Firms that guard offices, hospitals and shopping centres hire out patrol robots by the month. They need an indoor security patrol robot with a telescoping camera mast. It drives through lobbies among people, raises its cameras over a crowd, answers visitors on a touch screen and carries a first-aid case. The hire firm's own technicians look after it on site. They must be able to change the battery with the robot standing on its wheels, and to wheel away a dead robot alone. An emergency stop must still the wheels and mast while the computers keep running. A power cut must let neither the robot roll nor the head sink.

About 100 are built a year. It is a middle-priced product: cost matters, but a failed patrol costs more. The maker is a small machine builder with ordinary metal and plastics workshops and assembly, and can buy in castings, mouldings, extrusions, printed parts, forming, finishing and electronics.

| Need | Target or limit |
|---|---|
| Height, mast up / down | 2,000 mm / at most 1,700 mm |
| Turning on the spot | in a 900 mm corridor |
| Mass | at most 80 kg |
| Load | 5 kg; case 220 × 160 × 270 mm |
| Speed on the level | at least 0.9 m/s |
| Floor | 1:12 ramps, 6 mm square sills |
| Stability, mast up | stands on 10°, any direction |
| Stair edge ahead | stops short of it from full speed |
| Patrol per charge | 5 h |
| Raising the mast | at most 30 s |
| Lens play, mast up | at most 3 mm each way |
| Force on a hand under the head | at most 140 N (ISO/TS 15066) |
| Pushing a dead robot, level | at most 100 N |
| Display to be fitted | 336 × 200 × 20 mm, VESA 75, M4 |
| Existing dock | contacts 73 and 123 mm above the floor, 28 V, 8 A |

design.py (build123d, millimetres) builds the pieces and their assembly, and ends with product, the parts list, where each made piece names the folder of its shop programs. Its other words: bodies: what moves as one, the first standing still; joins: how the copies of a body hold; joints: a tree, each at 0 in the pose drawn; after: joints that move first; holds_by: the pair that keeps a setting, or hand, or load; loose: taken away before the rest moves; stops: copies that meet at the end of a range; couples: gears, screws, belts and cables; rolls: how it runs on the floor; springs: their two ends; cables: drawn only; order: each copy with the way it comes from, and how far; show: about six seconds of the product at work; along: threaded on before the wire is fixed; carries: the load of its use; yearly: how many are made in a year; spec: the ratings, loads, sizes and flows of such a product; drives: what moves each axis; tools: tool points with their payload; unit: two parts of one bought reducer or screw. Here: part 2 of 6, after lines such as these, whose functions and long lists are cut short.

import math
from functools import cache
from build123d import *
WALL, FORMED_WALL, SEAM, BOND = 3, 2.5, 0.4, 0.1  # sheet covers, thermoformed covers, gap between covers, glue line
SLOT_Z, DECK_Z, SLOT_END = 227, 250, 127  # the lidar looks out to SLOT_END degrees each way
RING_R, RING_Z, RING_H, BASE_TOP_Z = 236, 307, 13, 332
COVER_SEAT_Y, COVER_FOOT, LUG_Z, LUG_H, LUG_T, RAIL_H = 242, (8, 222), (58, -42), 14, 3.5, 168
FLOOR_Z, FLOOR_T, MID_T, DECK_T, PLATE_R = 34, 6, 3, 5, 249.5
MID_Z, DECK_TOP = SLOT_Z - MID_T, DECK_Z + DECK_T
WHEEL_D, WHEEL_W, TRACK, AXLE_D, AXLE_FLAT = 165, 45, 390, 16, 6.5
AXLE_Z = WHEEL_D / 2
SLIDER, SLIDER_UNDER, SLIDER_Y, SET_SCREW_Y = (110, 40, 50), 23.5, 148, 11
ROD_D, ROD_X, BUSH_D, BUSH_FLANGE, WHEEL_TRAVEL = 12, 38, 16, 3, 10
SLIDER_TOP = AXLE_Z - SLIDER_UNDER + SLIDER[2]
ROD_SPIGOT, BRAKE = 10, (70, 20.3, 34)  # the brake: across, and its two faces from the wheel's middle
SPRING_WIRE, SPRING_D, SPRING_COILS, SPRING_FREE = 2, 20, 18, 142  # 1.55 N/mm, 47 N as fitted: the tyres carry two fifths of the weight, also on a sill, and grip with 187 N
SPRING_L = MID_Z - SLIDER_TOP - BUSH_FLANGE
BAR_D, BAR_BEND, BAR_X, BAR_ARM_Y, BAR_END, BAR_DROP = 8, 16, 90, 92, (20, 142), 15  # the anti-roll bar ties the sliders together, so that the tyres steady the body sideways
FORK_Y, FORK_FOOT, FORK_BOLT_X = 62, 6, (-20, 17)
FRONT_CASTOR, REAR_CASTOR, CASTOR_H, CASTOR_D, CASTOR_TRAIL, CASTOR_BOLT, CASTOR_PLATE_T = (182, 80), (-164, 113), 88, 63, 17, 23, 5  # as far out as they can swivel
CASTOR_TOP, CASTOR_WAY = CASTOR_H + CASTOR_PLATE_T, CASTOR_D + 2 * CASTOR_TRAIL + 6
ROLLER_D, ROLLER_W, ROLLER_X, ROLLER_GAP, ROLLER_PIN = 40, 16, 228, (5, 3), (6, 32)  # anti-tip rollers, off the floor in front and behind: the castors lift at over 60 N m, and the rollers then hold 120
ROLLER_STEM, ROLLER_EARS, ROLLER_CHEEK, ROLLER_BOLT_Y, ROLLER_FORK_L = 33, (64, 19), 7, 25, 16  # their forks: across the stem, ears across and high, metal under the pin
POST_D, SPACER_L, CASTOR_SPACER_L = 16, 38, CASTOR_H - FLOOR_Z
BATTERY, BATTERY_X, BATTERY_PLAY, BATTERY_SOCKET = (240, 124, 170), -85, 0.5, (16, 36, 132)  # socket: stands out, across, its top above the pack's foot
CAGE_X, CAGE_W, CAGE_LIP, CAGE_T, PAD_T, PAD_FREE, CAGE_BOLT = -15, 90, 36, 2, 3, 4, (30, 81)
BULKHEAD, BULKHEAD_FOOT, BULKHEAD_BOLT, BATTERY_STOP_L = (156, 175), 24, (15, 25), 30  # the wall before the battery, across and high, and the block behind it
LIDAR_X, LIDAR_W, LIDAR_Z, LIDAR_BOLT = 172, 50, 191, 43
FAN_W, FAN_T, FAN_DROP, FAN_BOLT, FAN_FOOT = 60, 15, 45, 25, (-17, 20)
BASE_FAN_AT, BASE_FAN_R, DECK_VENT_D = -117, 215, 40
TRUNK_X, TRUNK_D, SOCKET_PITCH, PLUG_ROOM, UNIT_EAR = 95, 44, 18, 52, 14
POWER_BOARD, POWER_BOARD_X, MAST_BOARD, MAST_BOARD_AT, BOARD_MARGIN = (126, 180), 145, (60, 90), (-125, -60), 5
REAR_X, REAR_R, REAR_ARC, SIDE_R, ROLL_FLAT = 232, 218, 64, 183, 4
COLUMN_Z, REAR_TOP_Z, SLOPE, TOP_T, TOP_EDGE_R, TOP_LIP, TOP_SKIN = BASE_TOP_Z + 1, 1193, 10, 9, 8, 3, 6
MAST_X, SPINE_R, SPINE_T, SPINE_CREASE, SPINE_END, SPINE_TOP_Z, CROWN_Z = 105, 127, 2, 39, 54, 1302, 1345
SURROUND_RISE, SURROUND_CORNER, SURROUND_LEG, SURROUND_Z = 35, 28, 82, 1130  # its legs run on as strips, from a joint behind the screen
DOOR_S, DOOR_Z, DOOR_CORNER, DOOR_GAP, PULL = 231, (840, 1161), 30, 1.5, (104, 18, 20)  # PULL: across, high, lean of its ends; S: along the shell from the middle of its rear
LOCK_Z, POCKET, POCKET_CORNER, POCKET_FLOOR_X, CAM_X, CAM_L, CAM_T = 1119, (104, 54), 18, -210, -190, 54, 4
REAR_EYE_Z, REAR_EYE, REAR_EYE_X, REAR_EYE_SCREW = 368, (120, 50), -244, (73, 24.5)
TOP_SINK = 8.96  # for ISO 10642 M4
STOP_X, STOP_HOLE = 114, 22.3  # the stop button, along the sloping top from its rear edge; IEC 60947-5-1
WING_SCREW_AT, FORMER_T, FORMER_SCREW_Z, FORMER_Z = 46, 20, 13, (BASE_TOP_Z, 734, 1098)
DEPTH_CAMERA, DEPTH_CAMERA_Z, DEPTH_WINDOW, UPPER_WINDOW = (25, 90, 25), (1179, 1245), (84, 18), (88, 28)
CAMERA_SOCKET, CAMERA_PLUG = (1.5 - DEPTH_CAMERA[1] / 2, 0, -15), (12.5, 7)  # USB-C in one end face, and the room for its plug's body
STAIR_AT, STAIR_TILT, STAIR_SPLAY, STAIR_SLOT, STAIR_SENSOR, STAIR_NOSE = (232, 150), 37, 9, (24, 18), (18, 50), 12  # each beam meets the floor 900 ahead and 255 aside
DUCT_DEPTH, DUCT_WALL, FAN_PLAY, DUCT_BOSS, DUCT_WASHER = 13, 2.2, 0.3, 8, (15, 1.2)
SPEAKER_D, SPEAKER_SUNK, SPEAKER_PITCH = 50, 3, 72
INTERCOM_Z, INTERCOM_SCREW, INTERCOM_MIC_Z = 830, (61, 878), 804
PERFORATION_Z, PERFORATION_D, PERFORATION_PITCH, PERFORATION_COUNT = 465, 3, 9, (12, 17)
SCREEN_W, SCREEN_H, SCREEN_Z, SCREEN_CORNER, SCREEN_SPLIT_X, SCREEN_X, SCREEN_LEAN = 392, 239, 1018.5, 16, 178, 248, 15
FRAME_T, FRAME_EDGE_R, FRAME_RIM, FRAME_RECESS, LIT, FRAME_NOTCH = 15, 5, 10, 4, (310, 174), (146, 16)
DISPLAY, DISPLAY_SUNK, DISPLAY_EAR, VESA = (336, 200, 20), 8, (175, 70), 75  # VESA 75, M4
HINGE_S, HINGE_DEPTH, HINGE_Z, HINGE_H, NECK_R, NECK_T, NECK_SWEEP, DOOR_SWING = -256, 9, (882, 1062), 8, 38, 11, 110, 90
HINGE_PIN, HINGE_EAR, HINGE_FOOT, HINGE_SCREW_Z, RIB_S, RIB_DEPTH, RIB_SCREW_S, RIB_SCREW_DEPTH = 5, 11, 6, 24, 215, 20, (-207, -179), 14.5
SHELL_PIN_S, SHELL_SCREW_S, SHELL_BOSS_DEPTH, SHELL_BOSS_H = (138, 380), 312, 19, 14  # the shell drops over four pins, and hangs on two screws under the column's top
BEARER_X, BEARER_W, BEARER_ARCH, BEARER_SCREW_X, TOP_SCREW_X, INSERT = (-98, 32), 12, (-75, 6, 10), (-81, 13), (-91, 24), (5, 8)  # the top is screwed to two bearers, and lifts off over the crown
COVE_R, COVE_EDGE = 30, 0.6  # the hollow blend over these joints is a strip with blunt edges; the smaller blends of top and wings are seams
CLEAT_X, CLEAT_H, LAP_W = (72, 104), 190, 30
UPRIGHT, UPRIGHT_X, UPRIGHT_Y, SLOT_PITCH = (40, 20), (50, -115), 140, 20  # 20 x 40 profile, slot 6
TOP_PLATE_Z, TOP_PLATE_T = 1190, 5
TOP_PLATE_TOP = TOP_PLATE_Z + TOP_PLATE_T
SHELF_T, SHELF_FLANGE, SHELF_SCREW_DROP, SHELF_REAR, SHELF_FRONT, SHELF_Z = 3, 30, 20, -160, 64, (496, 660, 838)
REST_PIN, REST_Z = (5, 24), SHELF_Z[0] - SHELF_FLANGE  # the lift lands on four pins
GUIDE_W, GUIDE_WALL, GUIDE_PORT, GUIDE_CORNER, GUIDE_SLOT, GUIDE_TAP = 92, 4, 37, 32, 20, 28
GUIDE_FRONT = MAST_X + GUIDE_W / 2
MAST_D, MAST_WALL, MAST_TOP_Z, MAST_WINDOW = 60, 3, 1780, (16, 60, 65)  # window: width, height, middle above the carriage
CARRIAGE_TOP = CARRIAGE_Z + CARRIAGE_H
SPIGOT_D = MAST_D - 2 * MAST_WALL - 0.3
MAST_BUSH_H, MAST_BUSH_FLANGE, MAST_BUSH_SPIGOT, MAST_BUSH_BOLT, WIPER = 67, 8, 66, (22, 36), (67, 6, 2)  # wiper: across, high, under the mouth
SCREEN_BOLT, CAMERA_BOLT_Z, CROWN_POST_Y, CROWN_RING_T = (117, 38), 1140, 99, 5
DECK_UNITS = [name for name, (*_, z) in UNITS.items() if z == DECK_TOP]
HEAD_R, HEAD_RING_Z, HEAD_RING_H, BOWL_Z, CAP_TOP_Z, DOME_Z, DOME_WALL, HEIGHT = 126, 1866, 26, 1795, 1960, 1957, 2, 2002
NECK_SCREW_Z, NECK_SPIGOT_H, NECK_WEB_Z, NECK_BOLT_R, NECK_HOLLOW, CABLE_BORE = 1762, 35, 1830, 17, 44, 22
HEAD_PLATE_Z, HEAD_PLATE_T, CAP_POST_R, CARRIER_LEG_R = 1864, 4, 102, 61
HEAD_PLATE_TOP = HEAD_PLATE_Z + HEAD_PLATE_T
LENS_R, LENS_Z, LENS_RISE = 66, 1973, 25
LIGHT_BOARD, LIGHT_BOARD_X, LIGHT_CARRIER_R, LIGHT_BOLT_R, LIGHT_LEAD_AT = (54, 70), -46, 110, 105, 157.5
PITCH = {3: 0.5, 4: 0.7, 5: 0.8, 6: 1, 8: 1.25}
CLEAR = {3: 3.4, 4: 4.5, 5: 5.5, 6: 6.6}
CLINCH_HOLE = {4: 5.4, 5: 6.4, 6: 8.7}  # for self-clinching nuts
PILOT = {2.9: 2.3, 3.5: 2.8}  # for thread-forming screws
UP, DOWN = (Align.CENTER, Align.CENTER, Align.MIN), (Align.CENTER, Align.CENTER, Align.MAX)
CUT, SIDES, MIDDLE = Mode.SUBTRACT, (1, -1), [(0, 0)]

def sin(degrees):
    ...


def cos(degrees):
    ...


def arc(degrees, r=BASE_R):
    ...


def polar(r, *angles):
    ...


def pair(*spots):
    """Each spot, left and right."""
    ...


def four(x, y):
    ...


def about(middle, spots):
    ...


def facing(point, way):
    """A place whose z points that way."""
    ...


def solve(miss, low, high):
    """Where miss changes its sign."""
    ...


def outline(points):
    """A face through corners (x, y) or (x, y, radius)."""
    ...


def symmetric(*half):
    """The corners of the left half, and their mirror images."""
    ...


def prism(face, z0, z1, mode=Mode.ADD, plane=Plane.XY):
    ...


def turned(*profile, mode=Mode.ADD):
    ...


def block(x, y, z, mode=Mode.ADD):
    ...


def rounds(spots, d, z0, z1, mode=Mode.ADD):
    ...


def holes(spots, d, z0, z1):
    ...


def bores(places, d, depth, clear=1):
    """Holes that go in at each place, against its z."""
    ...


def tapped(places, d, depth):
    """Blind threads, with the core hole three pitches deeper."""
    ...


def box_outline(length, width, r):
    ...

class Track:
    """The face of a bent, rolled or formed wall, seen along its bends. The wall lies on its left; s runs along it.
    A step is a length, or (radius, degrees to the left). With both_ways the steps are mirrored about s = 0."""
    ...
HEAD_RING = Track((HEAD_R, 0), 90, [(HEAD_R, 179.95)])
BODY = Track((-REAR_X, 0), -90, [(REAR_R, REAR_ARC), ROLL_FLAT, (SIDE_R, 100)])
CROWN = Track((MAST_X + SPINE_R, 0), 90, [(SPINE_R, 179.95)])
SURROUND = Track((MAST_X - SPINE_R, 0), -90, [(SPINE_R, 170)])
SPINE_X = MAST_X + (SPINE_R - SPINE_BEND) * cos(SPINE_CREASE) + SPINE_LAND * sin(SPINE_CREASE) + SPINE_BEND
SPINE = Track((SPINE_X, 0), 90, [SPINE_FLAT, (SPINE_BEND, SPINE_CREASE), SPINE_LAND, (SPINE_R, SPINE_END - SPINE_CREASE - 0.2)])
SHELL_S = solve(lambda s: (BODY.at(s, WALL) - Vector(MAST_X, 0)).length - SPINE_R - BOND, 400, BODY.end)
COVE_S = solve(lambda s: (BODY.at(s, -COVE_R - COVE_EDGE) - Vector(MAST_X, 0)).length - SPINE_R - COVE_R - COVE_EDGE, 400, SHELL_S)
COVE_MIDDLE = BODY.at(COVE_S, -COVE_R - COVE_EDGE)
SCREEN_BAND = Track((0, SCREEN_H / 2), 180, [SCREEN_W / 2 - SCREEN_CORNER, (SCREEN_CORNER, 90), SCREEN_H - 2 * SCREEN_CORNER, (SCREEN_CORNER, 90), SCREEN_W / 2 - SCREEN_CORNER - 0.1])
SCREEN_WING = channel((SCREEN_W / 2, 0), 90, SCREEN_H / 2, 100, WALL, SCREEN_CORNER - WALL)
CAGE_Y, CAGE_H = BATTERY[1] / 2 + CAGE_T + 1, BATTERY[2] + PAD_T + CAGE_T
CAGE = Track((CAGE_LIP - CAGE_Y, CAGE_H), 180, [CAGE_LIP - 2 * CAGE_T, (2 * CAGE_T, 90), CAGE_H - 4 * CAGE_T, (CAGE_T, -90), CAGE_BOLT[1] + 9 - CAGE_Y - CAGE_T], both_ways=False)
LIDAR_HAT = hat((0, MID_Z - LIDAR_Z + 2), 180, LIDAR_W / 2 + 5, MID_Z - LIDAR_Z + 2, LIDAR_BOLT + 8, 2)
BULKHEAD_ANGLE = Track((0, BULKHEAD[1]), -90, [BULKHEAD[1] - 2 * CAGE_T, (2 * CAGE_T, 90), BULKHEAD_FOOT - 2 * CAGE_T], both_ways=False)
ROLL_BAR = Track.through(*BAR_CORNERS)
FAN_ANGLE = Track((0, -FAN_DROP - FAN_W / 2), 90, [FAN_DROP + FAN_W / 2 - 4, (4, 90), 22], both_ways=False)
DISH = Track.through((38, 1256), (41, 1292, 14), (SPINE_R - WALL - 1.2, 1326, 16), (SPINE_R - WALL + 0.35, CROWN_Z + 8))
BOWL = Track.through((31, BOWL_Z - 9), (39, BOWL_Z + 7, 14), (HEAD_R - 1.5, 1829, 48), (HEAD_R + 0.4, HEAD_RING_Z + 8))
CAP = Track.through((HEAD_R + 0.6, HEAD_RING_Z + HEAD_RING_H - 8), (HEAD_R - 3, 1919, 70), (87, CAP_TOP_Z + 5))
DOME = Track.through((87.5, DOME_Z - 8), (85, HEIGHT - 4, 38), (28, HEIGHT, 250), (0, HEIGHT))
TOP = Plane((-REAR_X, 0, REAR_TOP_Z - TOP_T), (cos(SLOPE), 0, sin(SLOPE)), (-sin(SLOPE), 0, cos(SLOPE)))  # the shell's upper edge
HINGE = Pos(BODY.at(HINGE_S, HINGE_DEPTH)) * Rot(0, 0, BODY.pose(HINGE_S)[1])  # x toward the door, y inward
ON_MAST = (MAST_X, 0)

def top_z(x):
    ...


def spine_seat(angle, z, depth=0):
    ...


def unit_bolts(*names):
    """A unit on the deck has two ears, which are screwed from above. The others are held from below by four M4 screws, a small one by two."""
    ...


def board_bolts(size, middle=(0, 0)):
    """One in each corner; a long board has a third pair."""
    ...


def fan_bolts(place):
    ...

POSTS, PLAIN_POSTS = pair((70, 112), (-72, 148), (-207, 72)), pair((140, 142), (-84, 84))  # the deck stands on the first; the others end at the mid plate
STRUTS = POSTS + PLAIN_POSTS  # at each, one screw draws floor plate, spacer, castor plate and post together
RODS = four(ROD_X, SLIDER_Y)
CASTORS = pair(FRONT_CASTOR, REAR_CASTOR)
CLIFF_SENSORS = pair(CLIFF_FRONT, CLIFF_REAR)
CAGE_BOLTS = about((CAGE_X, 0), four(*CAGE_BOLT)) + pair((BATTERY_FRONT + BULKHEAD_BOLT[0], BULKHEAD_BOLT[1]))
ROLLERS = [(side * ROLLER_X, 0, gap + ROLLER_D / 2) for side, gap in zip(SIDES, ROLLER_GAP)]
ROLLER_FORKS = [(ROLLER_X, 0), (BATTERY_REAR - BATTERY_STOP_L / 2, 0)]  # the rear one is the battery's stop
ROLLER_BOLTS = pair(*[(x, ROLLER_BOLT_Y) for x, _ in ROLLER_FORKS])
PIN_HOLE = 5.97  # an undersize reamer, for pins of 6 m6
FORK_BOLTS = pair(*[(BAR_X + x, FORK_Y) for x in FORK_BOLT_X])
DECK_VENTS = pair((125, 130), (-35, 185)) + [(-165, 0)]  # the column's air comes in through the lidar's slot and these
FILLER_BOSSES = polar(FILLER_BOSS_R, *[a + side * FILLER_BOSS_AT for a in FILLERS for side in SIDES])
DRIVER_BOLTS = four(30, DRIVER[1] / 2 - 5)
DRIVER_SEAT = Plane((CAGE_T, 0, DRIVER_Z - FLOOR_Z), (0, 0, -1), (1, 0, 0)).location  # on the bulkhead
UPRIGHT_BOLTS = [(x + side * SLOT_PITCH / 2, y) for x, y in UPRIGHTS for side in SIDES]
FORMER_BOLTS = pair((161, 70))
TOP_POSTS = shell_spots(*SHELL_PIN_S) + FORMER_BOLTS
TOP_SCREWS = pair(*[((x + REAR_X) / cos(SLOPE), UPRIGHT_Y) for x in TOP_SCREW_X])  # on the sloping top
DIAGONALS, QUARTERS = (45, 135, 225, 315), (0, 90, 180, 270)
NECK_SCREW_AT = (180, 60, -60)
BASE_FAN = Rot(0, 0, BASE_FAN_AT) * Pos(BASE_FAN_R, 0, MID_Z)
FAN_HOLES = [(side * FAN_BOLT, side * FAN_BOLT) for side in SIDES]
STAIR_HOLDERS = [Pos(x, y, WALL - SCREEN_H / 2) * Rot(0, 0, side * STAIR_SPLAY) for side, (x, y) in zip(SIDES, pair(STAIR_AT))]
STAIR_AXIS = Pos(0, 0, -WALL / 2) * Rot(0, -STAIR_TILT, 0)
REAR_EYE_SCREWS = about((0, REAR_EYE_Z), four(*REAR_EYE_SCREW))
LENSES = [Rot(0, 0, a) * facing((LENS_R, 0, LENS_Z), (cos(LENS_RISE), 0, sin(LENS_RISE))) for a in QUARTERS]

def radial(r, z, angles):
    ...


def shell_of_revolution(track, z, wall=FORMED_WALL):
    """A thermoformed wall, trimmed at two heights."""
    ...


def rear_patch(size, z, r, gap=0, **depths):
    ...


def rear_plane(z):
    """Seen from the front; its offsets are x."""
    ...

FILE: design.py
def make_lock_cam():
    with BuildPart() as cam:
        prism(outline([(-9, -9, 8), (9, -9, 8), (7, CAM_L, 6), (-7, CAM_L, 6)]), 0, CAM_T)
        block((-4.15, 4.15), (-4.15, 4.15), (0, CAM_T), CUT)
    return cam.part


def make_lock_keeper():
    z = DOOR_Z[1] + DOOR_GAP + 1
    with BuildPart() as keeper:
        add(BODY.patch((-28, 28), (z, z + 16), 2, WALL + BOND, WALL + 3))
        prism(outline(symmetric((CAM_X - 0.2, 6), (CAM_X - 3, 18), (-REAR_X + 5, 18))), z, z + 10)  # ramps lead the cam in
        prism(outline(symmetric((CAM_X - 7, 13, 2), (-REAR_X + 9, 13, 2))), z, z + 10, CUT)
    return keeper.part


def make_door_stop():
    with BuildPart() as stop:
        add(BODY.patch((DOOR_S - 8, DOOR_S + 22), (-25, 25), 4, WALL, WALL + 4))
    return stop.part


def spoke(angle, half, length):
    return Rot(0, 0, angle) * outline([(0, -half), (length, -half), (length, half), (0, half)])


def rib_screws():
    return [tuple(BODY.at(s, RIB_SCREW_DEPTH))[:2] for s in RIB_SCREW_S]


def make_hinge_arm():  # a goose neck that swings round the shell's edge
    neck, z = Track((0, -NECK_R), 0, [(NECK_R, 90 + NECK_SWEEP)], both_ways=False), (-HINGE_H / 2, HINGE_H / 2)
    with BuildPart() as arm:
        prism(neck.band(arc(70, NECK_R), neck.end, inner=NECK_T), *z)
        prism(spoke(NECK_SWEEP, NECK_T / 2, NECK_R), *z)
        rounds(MIDDLE, NECK_T, *z)
        rounds(MIDDLE, 2 * NECK_R, *z, Mode.INTERSECT)
        prism(HINGE.inverse() * BODY.band(HINGE_S + 31, RIB_SCREW_S[1] + 8, WALL, RIB_DEPTH), *z)
        prism(HINGE.inverse() * BODY.band(HINGE_S + 20, RIB_SCREW_S[1] + 9, -15, 2 * WALL + 3), *z, CUT)  # clears the panel's nuts as the shell goes on
        holes(MIDDLE, HINGE_PIN + 0.1, *z)
        holes([tuple((HINGE.inverse() * Pos(x, y)).position)[:2] for x, y in rib_screws()], 5, *z)
    return arm.part


def make_door_rib():  # bonded across the door; the play of its two screws sets the door's gap
    with BuildPart() as rib:
        prism(BODY.band(-RIB_S, RIB_S - 25, WALL + 2 * BOND, RIB_DEPTH), 0, HINGE_H)
        holes(rib_screws(), CLEAR[5], 0, HINGE_H)
    return rib.part


HINGE_FOOT_Y, HINGE_FOOT_HALF, SLOT_X = UPRIGHT_Y + UPRIGHT[1] / 2, HINGE_SCREW_Z + 9, UPRIGHT_X[1] - SLOT_PITCH / 2
HINGE_SCREWS = [facing((SLOT_X, HINGE_FOOT_Y + HINGE_FOOT, side * HINGE_SCREW_Z), (0, 1, 0)) for side in SIDES]


def make_hinge_block():  # stands on a pin of the upright, and is screwed to its slot; its fork stops the arm when the door is open
    half, opened, front = HINGE_H / 2 + HINGE_EAR, NECK_SWEEP - DOOR_SWING, UPRIGHT_X[1] + UPRIGHT[0] / 2
    x, y, _ = HINGE.position
    with BuildPart() as fork:
        block((SLOT_X - 6, front), (HINGE_FOOT_Y, HINGE_FOOT_Y + HINGE_FOOT), (-HINGE_FOOT_HALF, HINGE_FOOT_HALF))
        prism(outline([(x - 23, HINGE_FOOT_Y + 1), (front, HINGE_FOOT_Y + 1), (x + 13, y + 15), (x - 17, y + 15), (x - 20, y - 16, 6), (x - 23, y - 30, 6)]), -half, half)
        prism(BODY.band(HINGE_S - 40, HINGE_S + 40, -25, WALL + 1), -half, half, CUT)
        prism(HINGE * Rot(0, 0, opened) * Pos(0, 50 - NECK_T / 2) * box_outline(200, 100, 1), -HINGE_H / 2, HINGE_H / 2 + 0.5, CUT)
        holes([(x, y)], HINGE_PIN + 0.1, -half, half)
        bores(HINGE_SCREWS, CLEAR[5], HINGE_FOOT)
    return fork.part


REAR_CAMERA_X = -222


def make_rear_bezel():
    plane = rear_plane(REAR_EYE_Z)
    with BuildPart() as bezel:
        prism(box_outline(*REAR_EYE, REAR_EYE[1] / 2 - 3), REAR_EYE_X, REAR_CAMERA_X + 3, plane=plane)
        fillet(bezel.faces().sort_by(Axis.X)[0].edges(), 3)
        add(rear_patch((REAR_EYE[0] + 28, REAR_EYE[1]), REAR_EYE_Z, 1, 6, outer=WALL + BOND, inner=WALL + 2.5))  # flange
        with Locations(*[BODY.seat(s, z, WALL + 1) for s, z in REAR_EYE_SCREWS]):
            Cylinder(3.6, 8, align=DOWN)
        prism(box_outline(DEPTH_CAMERA[1] + 5, DEPTH_CAMERA[2] + 5, 12), REAR_CAMERA_X, REAR_CAMERA_X + 16, plane=plane)
        prism(box_outline(REAR_EYE[0] - 16, REAR_EYE[1] - 16, 14), REAR_EYE_X, REAR_CAMERA_X - 2, CUT, plane)
        prism(box_outline(*DEPTH_WINDOW, 8.5), REAR_EYE_X, REAR_CAMERA_X, CUT, plane)
        prism(box_outline(DEPTH_CAMERA[1] + 0.2, DEPTH_CAMERA[2] + 0.2, 10), REAR_CAMERA_X, REAR_CAMERA_X + 16, CUT, plane)
        prism(Pos(-DEPTH_CAMERA[1] / 2, 0) * box_outline(16, CAMERA_PLUG[1] + 9, 2), REAR_CAMERA_X - CAMERA_SOCKET[2] - CAMERA_PLUG[0] / 2 - 2, REAR_CAMERA_X + 16, CUT, plane)  # for the camera's plug
        bores([BODY.seat(s, z) for s, z in REAR_EYE_SCREWS], PILOT[2.9], 14)
    return bezel.part


def on_wall(s, z):
    """The place of a piece that is drawn about its own seat on the shell: z up, y inward."""
    return Pos(BODY.at(s) + Vector(0, 0, z)) * Rot(0, 0, BODY.pose(s)[1])


SIDE = Track((0, 0), 0, [(SIDE_R, 30)])


def make_shell_boss():
    with BuildPart() as boss:
        prism(SIDE.band(-15, 15, WALL + BOND, WALL + 3), 0, SHELL_BOSS_H)
        block((-7, 7), (WALL + 2, SHELL_BOSS_DEPTH), (0, SHELL_BOSS_H))
        rounds([(0, SHELL_BOSS_DEPTH)], 14, 0, SHELL_BOSS_H)
        holes([(0, SHELL_BOSS_DEPTH)], CLEAR[6], 0, SHELL_BOSS_H)
    return boss.part


FAN_BACK = DUCT_DEPTH + FAN_T + FAN_PLAY
FAN_KEEPER = Pos(0, FAN_BACK + DUCT_BOSS / 2, FAN_W / 2)


def make_fan_duct():  # seals an exhaust fan to a grille of the shell; the fan drops into its pocket from above, and a washer keeps it down
    seat, half, top = Plane(SIDE.seat(0, 0)), FAN_W / 2 + FAN_PLAY, FAN_W / 2
    with BuildPart() as duct:
        prism(box_outline(FAN_W + 5, FAN_W + 5, 2), -FAN_BACK - DUCT_WALL, -WALL, plane=seat)
        block((-half, half), (DUCT_DEPTH, FAN_BACK), (-top, top), CUT)
        block((-FAN_W, FAN_W), (DUCT_DEPTH, FAN_W), (top, FAN_W), CUT)
        prism(box_outline(FAN_W, FAN_W, 3), 2.5 - DUCT_DEPTH, 0, CUT, seat)
        prism(SIDE.band(-40, 40, -5, WALL + BOND), -FAN_W, FAN_W, CUT)
        bores([seat.location], FAN_W - 3, FAN_W)
        block((-half, half), (FAN_BACK, FAN_BACK + DUCT_WALL), (top - 4, top))
        with Locations(FAN_KEEPER):
            Box(DUCT_BOSS, DUCT_BOSS, 13, align=DOWN)
        bores([FAN_KEEPER], PILOT[3.5], 13)
    return duct.part


def make_speaker_pod():  # bonded behind the spine's perforation, which lies on z = 0
    with BuildPart() as pod:
        rounds(MIDDLE, SPEAKER_D + 5, -SPEAKER_SUNK - 3, -BOND)
        holes(MIDDLE, SPEAKER_D - 5, -SPEAKER_SUNK, 0)
        holes(MIDDLE, SPEAKER_D + 0.2, -SPEAKER_SUNK - 3, -SPEAKER_SUNK)
    return pod.part


def make_fillet_block():  # bonds the surround to the shell
    with BuildPart() as wedge:
        prism(BODY.band(SHELL_S - 22, SHELL_S - 3, WALL + BOND, WALL + 9), -20, 20)
        holes([ON_MAST], 2 * (SPINE_R + BOND), -20, 20)
    return wedge.part


COVE_TOP_Z = top_z(BODY.at(COVE_S).X)


def cove_corner():
    """The corner between shell and surround, as far as the blend reaches."""
    return outline([tuple(BODY.at(COVE_S, WALL))[:2], ON_MAST, tuple(COVE_MIDDLE)[:2]])


def make_cove_strip():  # the right one, turned over for the left
    z = (COLUMN_Z, COVE_TOP_Z)
    with BuildPart() as cove:
        prism(cove_corner(), *z)
        holes([tuple(COVE_MIDDLE)[:2]], 2 * COVE_R, *z)
        holes([ON_MAST], 2 * (SPINE_R + BOND), *z)
        prism(BODY.band(COVE_S - 5, SHELL_S + BOND, -BOND, 40), *z, CUT)
    return cove.part


SURROUND_S = arc(180 - SPINE_END, SPINE_R)


def surround_wall(gap, outer, inner):
    """The white wall round the spine: its upper edge slopes, and its front corners are round."""
    end = SURROUND_S + gap
    with BuildPart(mode=Mode.PRIVATE) as wall:
        prism(SURROUND.band(-end, end, outer, inner), SURROUND_Z, CROWN_Z)
        add(SURROUND.trim(-end - 2, end + 2, lambda s: top_z(SURROUND.at(s).X) + TOP_T + SURROUND_RISE + gap, CROWN_Z + 5), mode=CUT)
        for side in SIDES:
            r, corner = SURROUND_CORNER + gap, top_z(SURROUND.at(end).X) + TOP_T + SURROUND_RISE + gap + 0.3
            waste = [(r / 2 + 0.3, 0, r), (r / 2 + 0.3, -1.5 * r), (r, -1.5 * r), (r, r), (-1.5 * r, r), (-1.5 * r, -2 * r * sin(SLOPE) * sin(SPINE_END + 6))]
            prism(outline([(side * p[0], *p[1:]) for p in waste]), -14, 3, CUT, Plane(SURROUND.seat(side * (end - r / 2), corner)))
    return wall.part


LEG_S = arc(180 - SURROUND_LEG, SPINE_R)


def make_spine_strip():
    with BuildPart() as strip:
        prism(SURROUND.band(LEG_S, SURROUND_S), COLUMN_Z, SURROUND_Z - SEAM)
    return strip.part


def make_surround():
    with BuildPart() as surround:
        add(surround_wall(0, 0, WALL))
        add(SURROUND.trim(-LEG_S, LEG_S, lambda s: top_z(SURROUND.at(s).X) - 8, COLUMN_Z - 5), mode=CUT)  # open inside the shell
    return surround.part


def make_crown():
    with BuildPart() as crown:
        prism(CROWN.band(), top_z(MAST_X - SPINE_R), CROWN_Z)
        add(surround_wall(SEAM, -0.5, WALL + 0.5), mode=CUT)
        prism(CROWN.band(-arc(SPINE_END, SPINE_R), arc(SPINE_END, SPINE_R), -1, WALL + 1), TOP_PLATE_Z, SPINE_TOP_Z + SEAM, CUT)
        prism(CROWN.band(-arc(SPINE_END + 6, SPINE_R), arc(SPINE_END + 6, SPINE_R), -1, WALL + 1), TOP_PLATE_Z, SPINE_TOP_Z - 22, CUT)
    return crown.part


def make_crown_ring():  # closes the ledge over the spine's flat
    with BuildPart() as ring:
        rounds(MIDDLE, 2 * (SPINE_R - WALL - BOND), 0, CROWN_RING_T)
        holes(MIDDLE, 172, 0, CROWN_RING_T)
        holes(pair((0, CROWN_POST_Y)), CLEAR[6], 0, CROWN_RING_T)
    return ring.part


DISH_Z, DISH_HOLE = (TOP_PLATE_TOP + MAST_BUSH_H + 2, CROWN_Z), 14


def make_dish():  # the lowered head sinks into it
    with BuildPart() as dish:
        shell_of_revolution(DISH, DISH_Z)
        holes(pair((0, CROWN_POST_Y)), DISH_HOLE, *DISH_Z)  # the crown's screws go in through these
    return dish.part


def stretched(point):
    """From the plan to the sloping top."""
    return Vector((point.X + REAR_X) / cos(SLOPE), point.Y)


def make_column_top():
    notch = stretched(Vector(MAST_X + 0.5, 0))
    with BuildPart() as top:
        prism(BODY.area(-BODY.end, BODY.end, 0, stretched), 0, TOP_T)
        fillet(top.edges().group_by(Axis.Z)[-1].sort_by(Axis.X)[:-1], TOP_EDGE_R)
        prism(BODY.area(-BODY.end, BODY.end, WALL + 1, stretched), -TOP_LIP, 0)  # lip and pocket
        with BuildSketch(Plane.XY.offset(-TOP_LIP)) as pocket:
            add(BODY.area(-BODY.end, BODY.end, 14, stretched))
            with Locations(notch):
                Circle(SPINE_R + 14, mode=CUT)
            fillet(pocket.vertices().group_by(Axis.X)[-1], 7)
        extrude(amount=TOP_LIP + TOP_T - TOP_SKIN, mode=CUT)
        with BuildSketch(Plane.XY.offset(-TOP_LIP)):
            with Locations(notch):
                Ellipse((SPINE_R + 1.4) / cos(SLOPE), SPINE_R + SEAM)
        extrude(amount=TOP_LIP + TOP_T, mode=CUT)
        holes([(STOP_X, 0)], STOP_HOLE, 0, TOP_T)
        with Locations(*[(x, y, TOP_T) for x, y in TOP_SCREWS]):  # flush screws
            CounterSinkHole(CLEAR[4] / 2, TOP_SINK / 2, TOP_T, 90)
    return top.part


def make_top_bearer():  # stands on the top plate, under the top's skin; the leads of stop button and antenna pass through its arch
    (rear, front), (arch_rear, arch_front, arch_high), ceiling = BEARER_X, BEARER_ARCH, (TOP_T - TOP_SKIN) / cos(SLOPE)
    corners = [(rear, TOP_PLATE_TOP), (arch_rear, TOP_PLATE_TOP), (arch_rear, TOP_PLATE_TOP + arch_high, 4), (arch_front, TOP_PLATE_TOP + 2.5 * arch_high, 4), (arch_front, TOP_PLATE_TOP), (front, TOP_PLATE_TOP)]
    with BuildPart() as bearer:
        prism(outline([*corners, (front, top_z(front) + ceiling), (rear, top_z(rear) + ceiling)]), -BEARER_W / 2, BEARER_W / 2, plane=Plane.XZ)
        holes([(x, 0) for x in BEARER_SCREW_X], PILOT[3.5], TOP_PLATE_TOP, TOP_PLATE_TOP + 13)
        bores([TOP.location * Pos(x, 0, TOP_T - TOP_SKIN) for x, _ in TOP_SCREWS[::2]], INSERT[0], INSERT[1] + 1)
    return bearer.part


def make_spine_panel():
    columns, rows = PERFORATION_COUNT
    with BuildPart() as panel:
        prism(SPINE.band(inner=SPINE_T), COLUMN_Z, SPINE_TOP_Z)
        with BuildSketch(Plane.YZ.offset(SPINE_X)):
            with Locations((0, DEPTH_CAMERA_Z[0])):
                SlotOverall(*DEPTH_WINDOW)
            with Locations((0, DEPTH_CAMERA_Z[1])):
                RectangleRounded(*UPPER_WINDOW, 9)
            with Locations((0, INTERCOM_Z)):
                Circle(11)
            with Locations((0, INTERCOM_MIC_Z)):
                Circle(7)
            with Locations(*[(side * INTERCOM_SCREW[0], INTERCOM_SCREW[1]) for side in SIDES]):
                Circle(CLEAR[4] / 2)
            with Locations((0, SCREEN_Z - 8)):  # for the screen's bracket and leads
                RectangleRounded(116, 160, 8)
        extrude(amount=-SPINE_T, mode=CUT)
        bores([spine_seat(side * WING_SCREW_AT, z + FORMER_SCREW_Z) for z in FORMER_Z for side in SIDES], 4, SPINE_T + 1)
        with Locations(rear_plane(PERFORATION_Z).offset(SPINE_X)), GridLocations(PERFORATION_PITCH, PERFORATION_PITCH, columns, rows):
            Cylinder(PERFORATION_D / 2, 3 * SPINE_T, mode=CUT)
    return panel.part


def make_spine_former():
    with BuildPart() as former:
        prism(SPINE.area(SPINE.start, SPINE.end, SPINE_T + BOND), 0, FORMER_T)
        prism(outline(symmetric(tuple(SPINE.at(SPINE.end, SPINE_T + BOND))[:2], (*tuple(SPINE.at(SPINE.end, 10))[:2], 6), (GUIDE_FRONT, 94, 6))), 0, FORMER_T)
        prism(outline(symmetric((SPINE_X + 5, 68), (GUIDE_FRONT + 16, 52, 6))), 0, FORMER_T, CUT)
        holes(FORMER_BOLTS, CLEAR[6], 0, FORMER_T)
        bores([facing((GUIDE_FRONT + 16, side * GUIDE_TAP, FORMER_T / 2), (1, 0, 0)) for side in SIDES], CLEAR[4], 16)
        bores([spine_seat(side * WING_SCREW_AT, FORMER_SCREW_Z, SPINE_T) for side in SIDES], PILOT[3.5], 14)
    return former.part


def make_screen_wing():
    def rear_edge(s):
        y = SCREEN_WING.at(s, WALL).X
        return BODY.at(solve(lambda t: -BODY.at(t).Y - y, 340, BODY.end)).X + 0.3
    bends = SCREEN_WING.legs[-1][0]
    with BuildPart() as wing:
        prism(SCREEN_WING.band(), 40, SCREEN_SPLIT_X - BOND, plane=Plane.YZ)
        add([Plane.YZ * tool for tool in SCREEN_WING.trim(-bends, bends, rear_edge, 30)], mode=CUT)
        prism(BODY.area(-BODY.end, BODY.end, -BOND), -SCREEN_H, SCREEN_H, CUT)
        holes([ON_MAST], 2 * (SPINE_R + BOND), -SCREEN_H, SCREEN_H)
        with BuildPart(mode=CUT):  # room for the cove strip
            prism(cove_corner().mirror(Plane.XZ), -SCREEN_H, SCREEN_H)
            holes([(COVE_MIDDLE.X, -COVE_MIDDLE.Y)], 2 * (COVE_R - BOND), -SCREEN_H, SCREEN_H)
    return wing.part


def make_screen_band():
    def front_edge(s):
        z = SCREEN_BAND.at(s, WALL / 2).Y
        return SCREEN_X - z * sin(SCREEN_LEAN) / cos(SCREEN_LEAN) - 0.42 * cos(SCREEN_BAND.pose(s)[1]) ** 2 - BOND
    with BuildPart() as band:
        prism(SCREEN_BAND.band(), SCREEN_SPLIT_X, 300, plane=Plane.YZ)
        add([Plane.YZ * tool for tool in SCREEN_BAND.trim(SCREEN_BAND.start, SCREEN_BAND.end, front_edge, 310)], mode=CUT)
        with BuildSketch(Plane.XY.offset(-SCREEN_H)):
            with Locations(ON_MAST):
                Circle(SPINE_R + SEAM)
            with Locations((SPINE_X + SEAM, 0)):
                Rectangle(50, 300, align=(Align.MIN, Align.CENTER), mode=CUT)
        extrude(amount=2 * SCREEN_H, mode=CUT)
        with BuildSketch(*[Plane(holder) for holder in STAIR_HOLDERS]):  # underneath
            SlotOverall(*STAIR_SLOT)
        extrude(amount=-WALL, mode=CUT)
    return band.part


def make_stair_holder():  # its spigot in the band's slot aims the sensor
    length, width = STAIR_SLOT
    with BuildPart() as holder:
        with Locations(STAIR_AXIS * Pos(0, 0, -10)):
            Cylinder(STAIR_SENSOR[0] / 2 + 3, STAIR_NOSE + 34, align=UP)
        block((-50, 50), (-50, 50), (-30, BOND), CUT)
        prism(box_outline(length + 20, width + 14, 6), BOND, 2.5)
        with BuildSketch(Plane.XY.offset(BOND)):
            SlotOverall(length - 0.4, width - 0.4)
        extrude(amount=-WALL - BOND)
        bores([STAIR_AXIS * Pos(0, 0, STAIR_NOSE)], 12, 25)
        bores([STAIR_AXIS * Pos(0, 0, STAIR_NOSE + 24)], STAIR_SENSOR[0] + 0.2, 24)
    return holder.part


def make_wing_lap():  # bonded into the band; the wing's front edge lies on it
    half = SCREEN_WING.legs[-1][0] + 20
    with BuildPart() as lap:
        prism(SCREEN_WING.band(-half, half, WALL + BOND, WALL + 2.5), SCREEN_SPLIT_X - LAP_W / 2, SCREEN_SPLIT_X + LAP_W / 2, plane=Plane.YZ)
    return lap.part


def make_wing_cleat():  # a ribbed wedge, bonded between the shell and the wing's side
    (tip, back), y = CLEAT_X, WALL + BOND - SCREEN_W / 2
    with BuildPart() as cleat:
        block(CLEAT_X, (y, y + 40), (-CLEAT_H / 2, CLEAT_H / 2))
        for side in SIDES:
            block((tip + 8, back), (y + 2.5, y + 40), (side * 1.5, side * (CLEAT_H / 2 - 2.5)), CUT)
        prism(BODY.band(SHELL_S - 100, SHELL_S - 30, -2.5, 0), -CLEAT_H / 2, CLEAT_H / 2)
        block(CLEAT_X, (y, y + 40), (-CLEAT_H / 2, CLEAT_H / 2), Mode.INTERSECT)
        prism(BODY.area(-BODY.end, BODY.end, -BOND), -CLEAT_H, CLEAT_H, CUT)
    return cleat.part


FRAME = (SCREEN_W, SCREEN_H / cos(SCREEN_LEAN))
FRAME_FLOOR = (FRAME[0] - 2 * (FRAME_RIM + FRAME_RECESS), FRAME[1] - 2 * (FRAME_RIM + FRAME_RECESS), 7)


def frame_notch():
    return Pos(0, LIT[1] / 2) * box_outline(FRAME_NOTCH[0], 2 * FRAME_NOTCH[1], 14)


def make_screen_frame():
    floor = FRAME_T - FRAME_RECESS
    with BuildPart() as frame:
        prism(box_outline(*FRAME, SCREEN_CORNER), 0, FRAME_T)
        fillet(frame.edges().group_by(Axis.Z)[-1], FRAME_EDGE_R)
        extrude(Pos(0, 0, floor) * box_outline(*FRAME_FLOOR), FRAME_RECESS, taper=-45, mode=CUT)
        prism(box_outline(*LIT, 6), 0, FRAME_T, CUT)
        prism(frame_notch(), floor - 1.5, FRAME_T, CUT)
        prism(box_outline(DISPLAY[0] + 0.6, DISPLAY[1] + 0.6, 5), 0, DISPLAY_SUNK, CUT)
        holes(four(*DISPLAY_EAR), PILOT[2.9], 0, 8.5)
    return frame.part


# ---- Skin of the head
CAP_Z = (HEAD_RING_Z + HEAD_RING_H + BOND, CAP_TOP_Z)


def make_head_bowl():
    with BuildPart() as bowl:
        shell_of_revolution(BOWL, (BOWL_Z + BOND, HEAD_RING_Z - BOND))
    return bowl.part


def make_head_light_ring():
    with BuildPart() as ring:
        prism(HEAD_RING.band(), HEAD_RING_Z, HEAD_RING_Z + HEAD_RING_H)
    return ring.part


def make_head_cap():
    with BuildPart() as cap:
        shell_of_revolution(CAP, CAP_Z)
    return cap.part


def make_dome():
    with BuildPart() as dome:
        shell_of_revolution(DOME, (DOME_Z + BOND, HEIGHT), DOME_WALL)
    return dome.part


def make_cap_post():
    with BuildPart() as post:
        rounds([(CAP_POST_R, 0)], 10, HEAD_PLATE_TOP, CAP_TOP_Z)
        revolve(Plane.XZ * CAP.band(outer=-20, inner=FORMED_WALL + BOND), Axis.Z, mode=CUT)
        holes([(CAP_POST_R, 0)], PILOT[3.5], HEAD_PLATE_TOP, HEAD_PLATE_TOP + 14)
    return post.part


def make_camera_carrier():
    top, legs = LENS_Z + 11, polar(CARRIER_LEG_R, *DIAGONALS)
    with BuildPart() as carrier:
        turned((0, top), (55, top, 4), (66, DOME_Z), (88, DOME_Z), (88, DOME_Z - 1.5), (0, DOME_Z - 1.5))
        with Locations(*LENSES):
            Cone(15, 14, 11, align=DOWN)
        rounds(MIDDLE, 200, DOME_Z - 20, DOME_Z - 1.5, CUT)
        turned((0, top - 2), (53.6, top - 2, 3), (64.4, DOME_Z - 2), (0, DOME_Z - 2), mode=CUT)
        with BuildPart():  # each leg runs up into the wall, and a web ties it to roof and brim
            rounds(legs, 10, HEAD_PLATE_TOP, top)
            for angle in DIAGONALS:
                web = outline([(CARRIER_LEG_R, DOME_Z - 30), (CARRIER_LEG_R + 18, DOME_Z - 1), (CARRIER_LEG_R + 18, top), (CARRIER_LEG_R - 30, top)])
                prism(web, -1.5, 1.5, plane=Plane.XZ.rotated((0, 0, angle)))
            turned((0, top - 1), (54, top - 1), (65.3, DOME_Z - 0.7), (88, DOME_Z - 0.7), (88, HEAD_PLATE_TOP), (0, HEAD_PLATE_TOP), mode=Mode.INTERSECT)
        holes(legs, PILOT[3.5], HEAD_PLATE_TOP, HEAD_PLATE_TOP + 14)
        bores(LENSES, 14.1, 26)
        bores(LENSES, 20.2, 3)
    return carrier.part


def make_light_carrier():  # the strip on its outside faces the light ring
    r, foot = LIGHT_CARRIER_R, HEAD_PLATE_TOP
    with BuildPart() as ring:
        turned((r - 2, foot), (r + 4, foot), (r + 4, foot + 2), (r, foot + 2), (r, foot + 20), (r - 2, foot + 20))
        rounds(polar(LIGHT_BOLT_R, *DIAGONALS), 9, foot, foot + 14)
        holes(polar(LIGHT_BOLT_R, *DIAGONALS), PILOT[3.5], foot, foot + 14)
        bores(radial(r, HEAD_RING_Z + HEAD_RING_H / 2, [LIGHT_LEAD_AT]), 5, 3)
    return ring.part


NECK_Z = MAST_TOP_Z - NECK_SPIGOT_H
NECK_PROFILE = [(SPIGOT_D / 2 - 1, NECK_Z), (SPIGOT_D / 2, NECK_Z + 1), (SPIGOT_D / 2, MAST_TOP_Z), (MAST_D / 2, MAST_TOP_Z), (MAST_D / 2 + 0.6, MAST_TOP_Z + 6, 20),
                (35.5, BOWL_Z - 1), (35.5, BOWL_Z), (MAST_D / 2, BOWL_Z), (MAST_D / 2, HEAD_PLATE_Z - 0.5), (MAST_D / 2 - 0.5, HEAD_PLATE_Z)]


def make_head_neck():
    with BuildPart() as neck:
        turned(*NECK_PROFILE, (CABLE_BORE / 2, HEAD_PLATE_Z), (CABLE_BORE / 2, NECK_WEB_Z), (NECK_HOLLOW / 2, NECK_WEB_Z), (NECK_HOLLOW / 2, NECK_Z))
        holes(polar(NECK_BOLT_R, *DIAGONALS), CLEAR[4], NECK_WEB_Z, HEAD_PLATE_Z)
        bores(radial(SPIGOT_D / 2, NECK_SCREW_Z, NECK_SCREW_AT), 4, 7)
    return neck.part


# ---- Chassis, with plates on z = 0: all of it
def make_floor_plate():
    with BuildPart() as plate:
        rounds(MIDDLE, 2 * PLATE_R, 0, FLOOR_T)
        for side in SIDES:  # open to the rim, so that a wheel draws out sideways
            prism(Pos(0, side * (TRACK + WHEEL_W) / 2) * box_outline(WHEEL_D - 9, 2 * WHEEL_W + 8, 6), 0, FLOOR_T, CUT)
            prism(Pos(side * (ROLLER_X + ROLLER_D / 2), 0) * box_outline(2 * ROLLER_D + 8, ROLLER_STEM + 1, 2), 0, FLOOR_T, CUT)  # for a roller and its fork
        holes(CASTORS, CASTOR_WAY, 0, FLOOR_T)
        for x, y in CASTORS:
            prism(Pos(x, y) * spoke(math.degrees(math.atan2(y, x)), 36, CASTOR_WAY), 0, FLOOR_T, CUT)
        holes(STRUTS, CLEAR[6], 0, FLOOR_T)
        holes(RODS, ROD_SPIGOT, 0, FLOOR_T)
        holes(CAGE_BOLTS + FORK_BOLTS + ROLLER_BOLTS, 5, 0, FLOOR_T)
        holes(CLIFF_SENSORS, 12, 0, FLOOR_T)
    return plate.part

def castor_bolts(*castors):
    return [spot for castor in castors for spot in about(castor, four(CASTOR_BOLT, CASTOR_BOLT))]


def make_castor_plate():  # both front castors hang under it, and the power board stands on it
    with BuildPart() as plate:
        prism(outline(symmetric((214, 114, 10), (148, 156, 12), (130, 156, 12), (58, 122, 10), (58, 100, 6), (80, 92, 6))), 0, CASTOR_PLATE_T)
        holes([(x, y) for x, y in STRUTS if x > 0], CLEAR[6], 0, CASTOR_PLATE_T)
        holes(castor_bolts(*pair(FRONT_CASTOR)), 5, 0, CASTOR_PLATE_T)
        holes(board_bolts(POWER_BOARD, (POWER_BOARD_X, 0)), 3, 0, CASTOR_PLATE_T)
    return plate.part


def make_rear_castor_plate():  # the left one, turned over for the right; the battery slides between them
    edge = BATTERY[1] / 2 + 1.5
    with BuildPart() as plate:
        prism(outline([(-216, edge, 6), (-72, edge, 6), (-60, 161, 10), (-194, 146, 8), (-216, 76, 8)]), 0, CASTOR_PLATE_T)
        holes([(x, y) for x, y in STRUTS if x < 0 < y], CLEAR[6], 0, CASTOR_PLATE_T)
        holes(castor_bolts(REAR_CASTOR), 5, 0, CASTOR_PLATE_T)
    return plate.part


def make_mid_plate():  # the floor of the lidar's slot
    with BuildPart() as plate:
        rounds(MIDDLE, 2 * PLATE_R, 0, MID_T)
        prism(Pos(LIDAR_X, 0) * box_outline(LIDAR_W + 4, LIDAR_W + 4, 3), 0, MID_T, CUT)
        holes([(TRUNK_X, 0)], TRUNK_D, 0, MID_T)
        holes(STRUTS + RODS + pair((0, SLIDER_Y)), CLEAR[6], 0, MID_T)
        holes(pair((LIDAR_X, LIDAR_BOLT)) + four(*COVER_FOOT), 4, 0, MID_T)
        holes(fan_bolts(BASE_FAN), 3, 0, MID_T)
    return plate.part


def make_deck():
    with BuildPart() as deck:
        rounds(MIDDLE, 2 * (PLATE_R - 4), 0, DECK_T)
        prism(Pos(LIDAR_X, 0) * box_outline(LIDAR_W + 4, LIDAR_W + 4, 3), 0, DECK_T, CUT)
        holes([(TRUNK_X, 0)], TRUNK_D, 0, DECK_T)
        holes(DECK_VENTS, DECK_VENT_D, 0, DECK_T)
        holes(POSTS + UPRIGHT_BOLTS + TOP_POSTS, CLEAR[6], 0, DECK_T)
        holes(FILLER_BOSSES, CLEAR[4], 0, DECK_T)
        holes(unit_bolts(*DECK_UNITS), 4, 0, DECK_T)
    return deck.part


def pillar(d, length, top=None, bottom=None, bore=0):
    """A turned post with chamfered ends; top and bottom: (thread, depth)."""
    turned((bore / 2, 0), (d / 2 - 0.5, 0), (d / 2, 0.5), (d / 2, length - 0.5), (d / 2 - 0.5, length), (bore / 2, length))
    for end, place in ((top, Pos(0, 0, length)), (bottom, Rot(180, 0, 0))):
        if end:
            tapped([place], *end)


M4_END, M6_END = (4, 12), (6, 17)
POST_L, DECK_SPACER_L, TOP_POST_L, CROWN_POST_L = MID_Z - CASTOR_TOP, DECK_Z - SLOT_Z, BASE_TOP_Z - FORMED_WALL - DECK_TOP, SPINE_TOP_Z + SEAM - TOP_PLATE_TOP
STOP_BUFFER = 10
ROD_L, BUMP_STOP_L, MAST_STOP_L = MID_Z - FLOOR_Z, MID_Z - SLIDER_TOP - WHEEL_TRAVEL, TOP_PLATE_Z - CARRIAGE_TOP - STOP_BUFFER
ROD_FOOT = [(ROD_SPIGOT / 2 - 0.5, 0.5 - FLOOR_T), (ROD_SPIGOT / 2 - 0.02, 1 - FLOOR_T), (ROD_SPIGOT / 2 - 0.02, 0), (ROD_D / 2, 0)]


def make_post():
    with BuildPart() as post:
        pillar(POST_D, POST_L, M6_END, M6_END)
    return post.part


def make_top_post():
    with BuildPart() as post:
        pillar(POST_D, TOP_POST_L, M6_END, M6_END)
    return post.part


def make_crown_post():
    with BuildPart() as post:
        pillar(12, CROWN_POST_L, M6_END, M6_END)
    return post.part


def make_spacer():
    with BuildPart() as spacer:
        pillar(POST_D, SPACER_L, bore=CLEAR[6])
    return spacer.part


def make_castor_spacer():
    with BuildPart() as spacer:
        pillar(POST_D, CASTOR_SPACER_L, bore=CLEAR[6])
    return spacer.part


def make_deck_spacer():
    with BuildPart() as spacer:
        pillar(POST_D, DECK_SPACER_L, bore=CLEAR[6])
    return spacer.part


def make_guide_rod():  # its spigot stands in a reamed hole; its top is screwed down after the slider is on
    with BuildPart() as rod:
        turned((0, ROD_FOOT[0][1]), *ROD_FOOT, (ROD_D / 2, ROD_L - 0.5), (ROD_D / 2 - 0.5, ROD_L), (0, ROD_L))
        tapped([Pos(0, 0, ROD_L), Pos(0, 0, ROD_FOOT[0][1]) * Rot(180, 0, 0)], *M6_END)
    return rod.part


def make_bump_stop():
    with BuildPart() as stop:
        pillar(POST_D, BUMP_STOP_L, M6_END)
    return stop.part


def make_mast_stop():
    with BuildPart() as stop:
        pillar(8, MAST_STOP_L, M4_END, M4_END)
    return stop.part


BAR_EYES, BAR_EYE_D, LEAD_IN = [(side * BAR_END[0], -BAR_DROP) for side in SIDES], BAR_D + 0.3, 0.5


def make_slider():  # about the wheel's axle, which runs along y; the anti-roll bar takes the front eye
    length, width, height = SLIDER
    top, seats, axle = height - SLIDER_UNDER, [(side * ROD_X, 0) for side in SIDES], facing((0, width / 2, 0), (0, 1, 0))
    with BuildPart() as slider:
        prism(box_outline(length, width, 8), -SLIDER_UNDER, top)
        holes(seats, BUSH_D, -SLIDER_UNDER, top)
        bores([axle], AXLE_D, width)
        bores([facing((x, width / 2, z), (0, 1, 0)) for x, z in BAR_EYES], BAR_EYE_D, width)
        holes(pair((0, SET_SCREW_Y)), 8, 0, top)
        for mouth, d in ((axle, AXLE_D), *((Pos(x, y, top), BUSH_D) for x, y in seats)):
            with Locations(mouth):
                Cone(d / 2 - LEAD_IN, d / 2 + LEAD_IN, 2 * LEAD_IN, align=DOWN, mode=CUT)
    return slider.part


def make_roll_bar():  # 21 N between the sliders for each mm that they differ
    with BuildPart() as bar:
        with BuildSketch(Plane((*BAR_END, 0), z_dir=(0, -1, 0))):
            Circle(BAR_D / 2)
        sweep(path=Wire(ROLL_BAR.edges(ROLL_BAR.start, ROLL_BAR.end, 0)))
    return bar.part


def make_bar_fork():  # the bar turns and slides in its jaws
    z, (rear, front) = AXLE_Z - BAR_DROP - FLOOR_Z, FORK_BOLT_X
    with BuildPart() as fork:
        prism(outline([(rear - 6, 0), (front + 5, 0), (front + 5, FORK_FOOT), (12, FORK_FOOT), (12, z + 15, 6), (-10, z + 15, 3), (-10, FORK_FOOT, 3), (rear - 6, FORK_FOOT)]), -10, 10, plane=Plane.XZ)
        prism(Pos(-10, z) * box_outline(29, BAR_D + 0.3, 4), -10, 10, CUT, Plane.XZ)
        holes([(x, 0) for x in FORK_BOLT_X], CLEAR[5], 0, FORK_FOOT)
    return fork.part


SLIDER_BUSH = [(BUSH_D / 2 - 0.5, 1 - SLIDER[2]), (BUSH_D / 2 + 0.025, 2 - SLIDER[2]), (BUSH_D / 2 + 0.025, 0), (SPRING_D / 2 + 2, 0), (SPRING_D / 2 + 2, BUSH_FLANGE)]
SLIDER_BUSH_BORE = ROD_D + 0.15


def make_slider_bush():  # the spring stands on its flange, and keeps it in
    with BuildPart() as bush:
        turned(*SLIDER_BUSH, (SLIDER_BUSH_BORE / 2, BUSH_FLANGE), (SLIDER_BUSH_BORE / 2, 1 + LEAD_IN - SLIDER[2]), (SLIDER_BUSH_BORE / 2 + LEAD_IN, 1 - SLIDER[2]))
    return bush.part


def make_wheel_spring():
    with BuildPart() as spring:
        rounds(MIDDLE, SPRING_D, 0, SPRING_L)
        holes(MIDDLE, SPRING_D - 2 * SPRING_WIRE, 0, SPRING_L)
    return spring.part


def make_battery_cage():  # one half
    with BuildPart() as cage:
        prism(CAGE.band(inner=CAGE_T), -CAGE_W / 2, CAGE_W / 2, plane=Plane.YZ)
        holes(four(*CAGE_BOLT), CLEAR[5], 0, CAGE_T)
    return cage.part


def make_bulkhead():  # the battery's front stop, which carries the wheel driver
    with BuildPart() as wall:
        prism(BULKHEAD_ANGLE.band(inner=CAGE_T), -BULKHEAD[0] / 2, BULKHEAD[0] / 2, plane=Plane.XZ)
        holes(pair(BULKHEAD_BOLT), CLEAR[5], 0, CAGE_T)
        bores([DRIVER_SEAT * Pos(x, y) for x, y in DRIVER_BOLTS], CLINCH_HOLE[4], CAGE_T)
    return wall.part


def roller_fork(k, length):
    """A T that hangs through the floor plate's slot, with its ears on z = 0."""
    x, z = ROLLERS[k][0] - ROLLER_FORKS[k][0], ROLLERS[k][2] - FLOOR_Z
    prism(box_outline(length, ROLLER_EARS[0], 2), 0, ROLLER_EARS[1])
    prism(box_outline(length, ROLLER_STEM, 2), z - ROLLER_CHEEK, 0)
    block((-length, length), (-ROLLER_W / 2 - 0.5, ROLLER_W / 2 + 0.5), (z - ROLLER_CHEEK, z + ROLLER_D / 2 + 2), CUT)
    bores([facing((x, ROLLER_STEM / 2, z), (0, 1, 0))], PIN_HOLE, ROLLER_STEM)
    holes(pair((0, ROLLER_BOLT_Y)), CLEAR[5], 0, ROLLER_EARS[1])


def make_roller_fork():
    with BuildPart() as fork:
        roller_fork(0, ROLLER_FORK_L)
    return fork.part


def make_battery_stop():  # carries the rear roller; without it and the rear cover, the battery slides out backward, and the robot stays on all its wheels
    with BuildPart() as stop:
        roller_fork(1, BATTERY_STOP_L)
    return stop.part


def make_battery_pad():  # drawn free; the cage squeezes it onto the battery
    with BuildPart() as pad:
        prism(Pos(0, CAGE_LIP / 2 + 3 - CAGE_Y) * box_outline(CAGE_W, CAGE_LIP - 6, 4), 0, PAD_FREE)
    return pad.part


LIDAR_SCREWS = [(-20, 0), (20, 0)]


def make_lidar_bracket():  # hangs under the mid plate, and comes out downward with the lidar
    with BuildPart() as bracket:
        prism(LIDAR_HAT.band(inner=2), -LIDAR_W / 2, LIDAR_W / 2, plane=Plane.YZ)
        holes(pair((0, LIDAR_BOLT)), CLEAR[4], 0, 2)
        holes(LIDAR_SCREWS, CLEAR[3], 10, 40)
    return bracket.part


FAN_SCREWS = [facing((0, y, z - FAN_DROP), (1, 0, 0)) for y, z in FAN_HOLES]


def make_fan_bracket():  # hangs under a plate at z = 0
    with BuildPart() as bracket:
        prism(FAN_ANGLE.band(inner=2), -FAN_W / 2 - 2, FAN_W / 2 + 2, plane=Plane.XZ)
        bores([facing((0, 0, -FAN_DROP), (1, 0, 0))], FAN_W - 5, 2)
        bores(FAN_SCREWS, CLEAR[4], 2)
        holes(pair(FAN_FOOT), CLEAR[3], -2, 0)
    return bracket.part


SLOT_HALF = [(3.1, 0), (3.1, 1.8), (5.5, 1.8), (5.5, 3.4), (3.4, 5.5)]  # slot 6: across it, and into the profile


def upright_corners():
    """The 20 x 40 profile, with two slots in each wide face and one in each narrow one."""
    x, y = UPRIGHT[0] / 2, UPRIGHT[1] / 2
    slot = [(-a, d) for a, d in SLOT_HALF] + SLOT_HALF[::-1]
    half = [(x - 1, -y), (x, 1 - y), *[(x - d, a) for a, d in slot], (x, y - 1), (x - 1, y), *[(side * SLOT_PITCH / 2 - a, y - d) for side in SIDES for a, d in slot]]
    return half + [(-a, -b) for a, b in half]


UPRIGHT_L, GUIDE_L = TOP_PLATE_Z - DECK_TOP, TOP_PLATE_Z - SHELF_Z[0]
UPRIGHT_CORES, UPRIGHT_VOID = [(side * SLOT_PITCH / 2, 0) for side in SIDES], symmetric((2.2, 7.5), (-2.2, 7.5))


HINGE_REST_Z = [z - HINGE_FOOT_HALF - REST_PIN[0] / 2 for z in HINGE_Z]


def make_upright():  # all four are drilled alike, on the middle line
    with BuildPart() as upright:
        prism(outline(upright_corners()), 0, UPRIGHT_L)
        prism(outline(UPRIGHT_VOID), 0, UPRIGHT_L, CUT)
        holes(UPRIGHT_CORES, 6 - PITCH[6], 0, UPRIGHT_L)
        holes(UPRIGHT_CORES, 6, 0, 18)
        holes(UPRIGHT_CORES, 6, UPRIGHT_L - 18, UPRIGHT_L)
        for d, heights in ((CLEAR[5], [z - SHELF_SCREW_DROP for z in SHELF_Z]), (REST_PIN[0] - 0.03, [REST_Z, *HINGE_REST_Z])):
            bores([facing((0, UPRIGHT[1] / 2, z - DECK_TOP), (0, 1, 0)) for z in heights], d, UPRIGHT[1])
    return upright.part
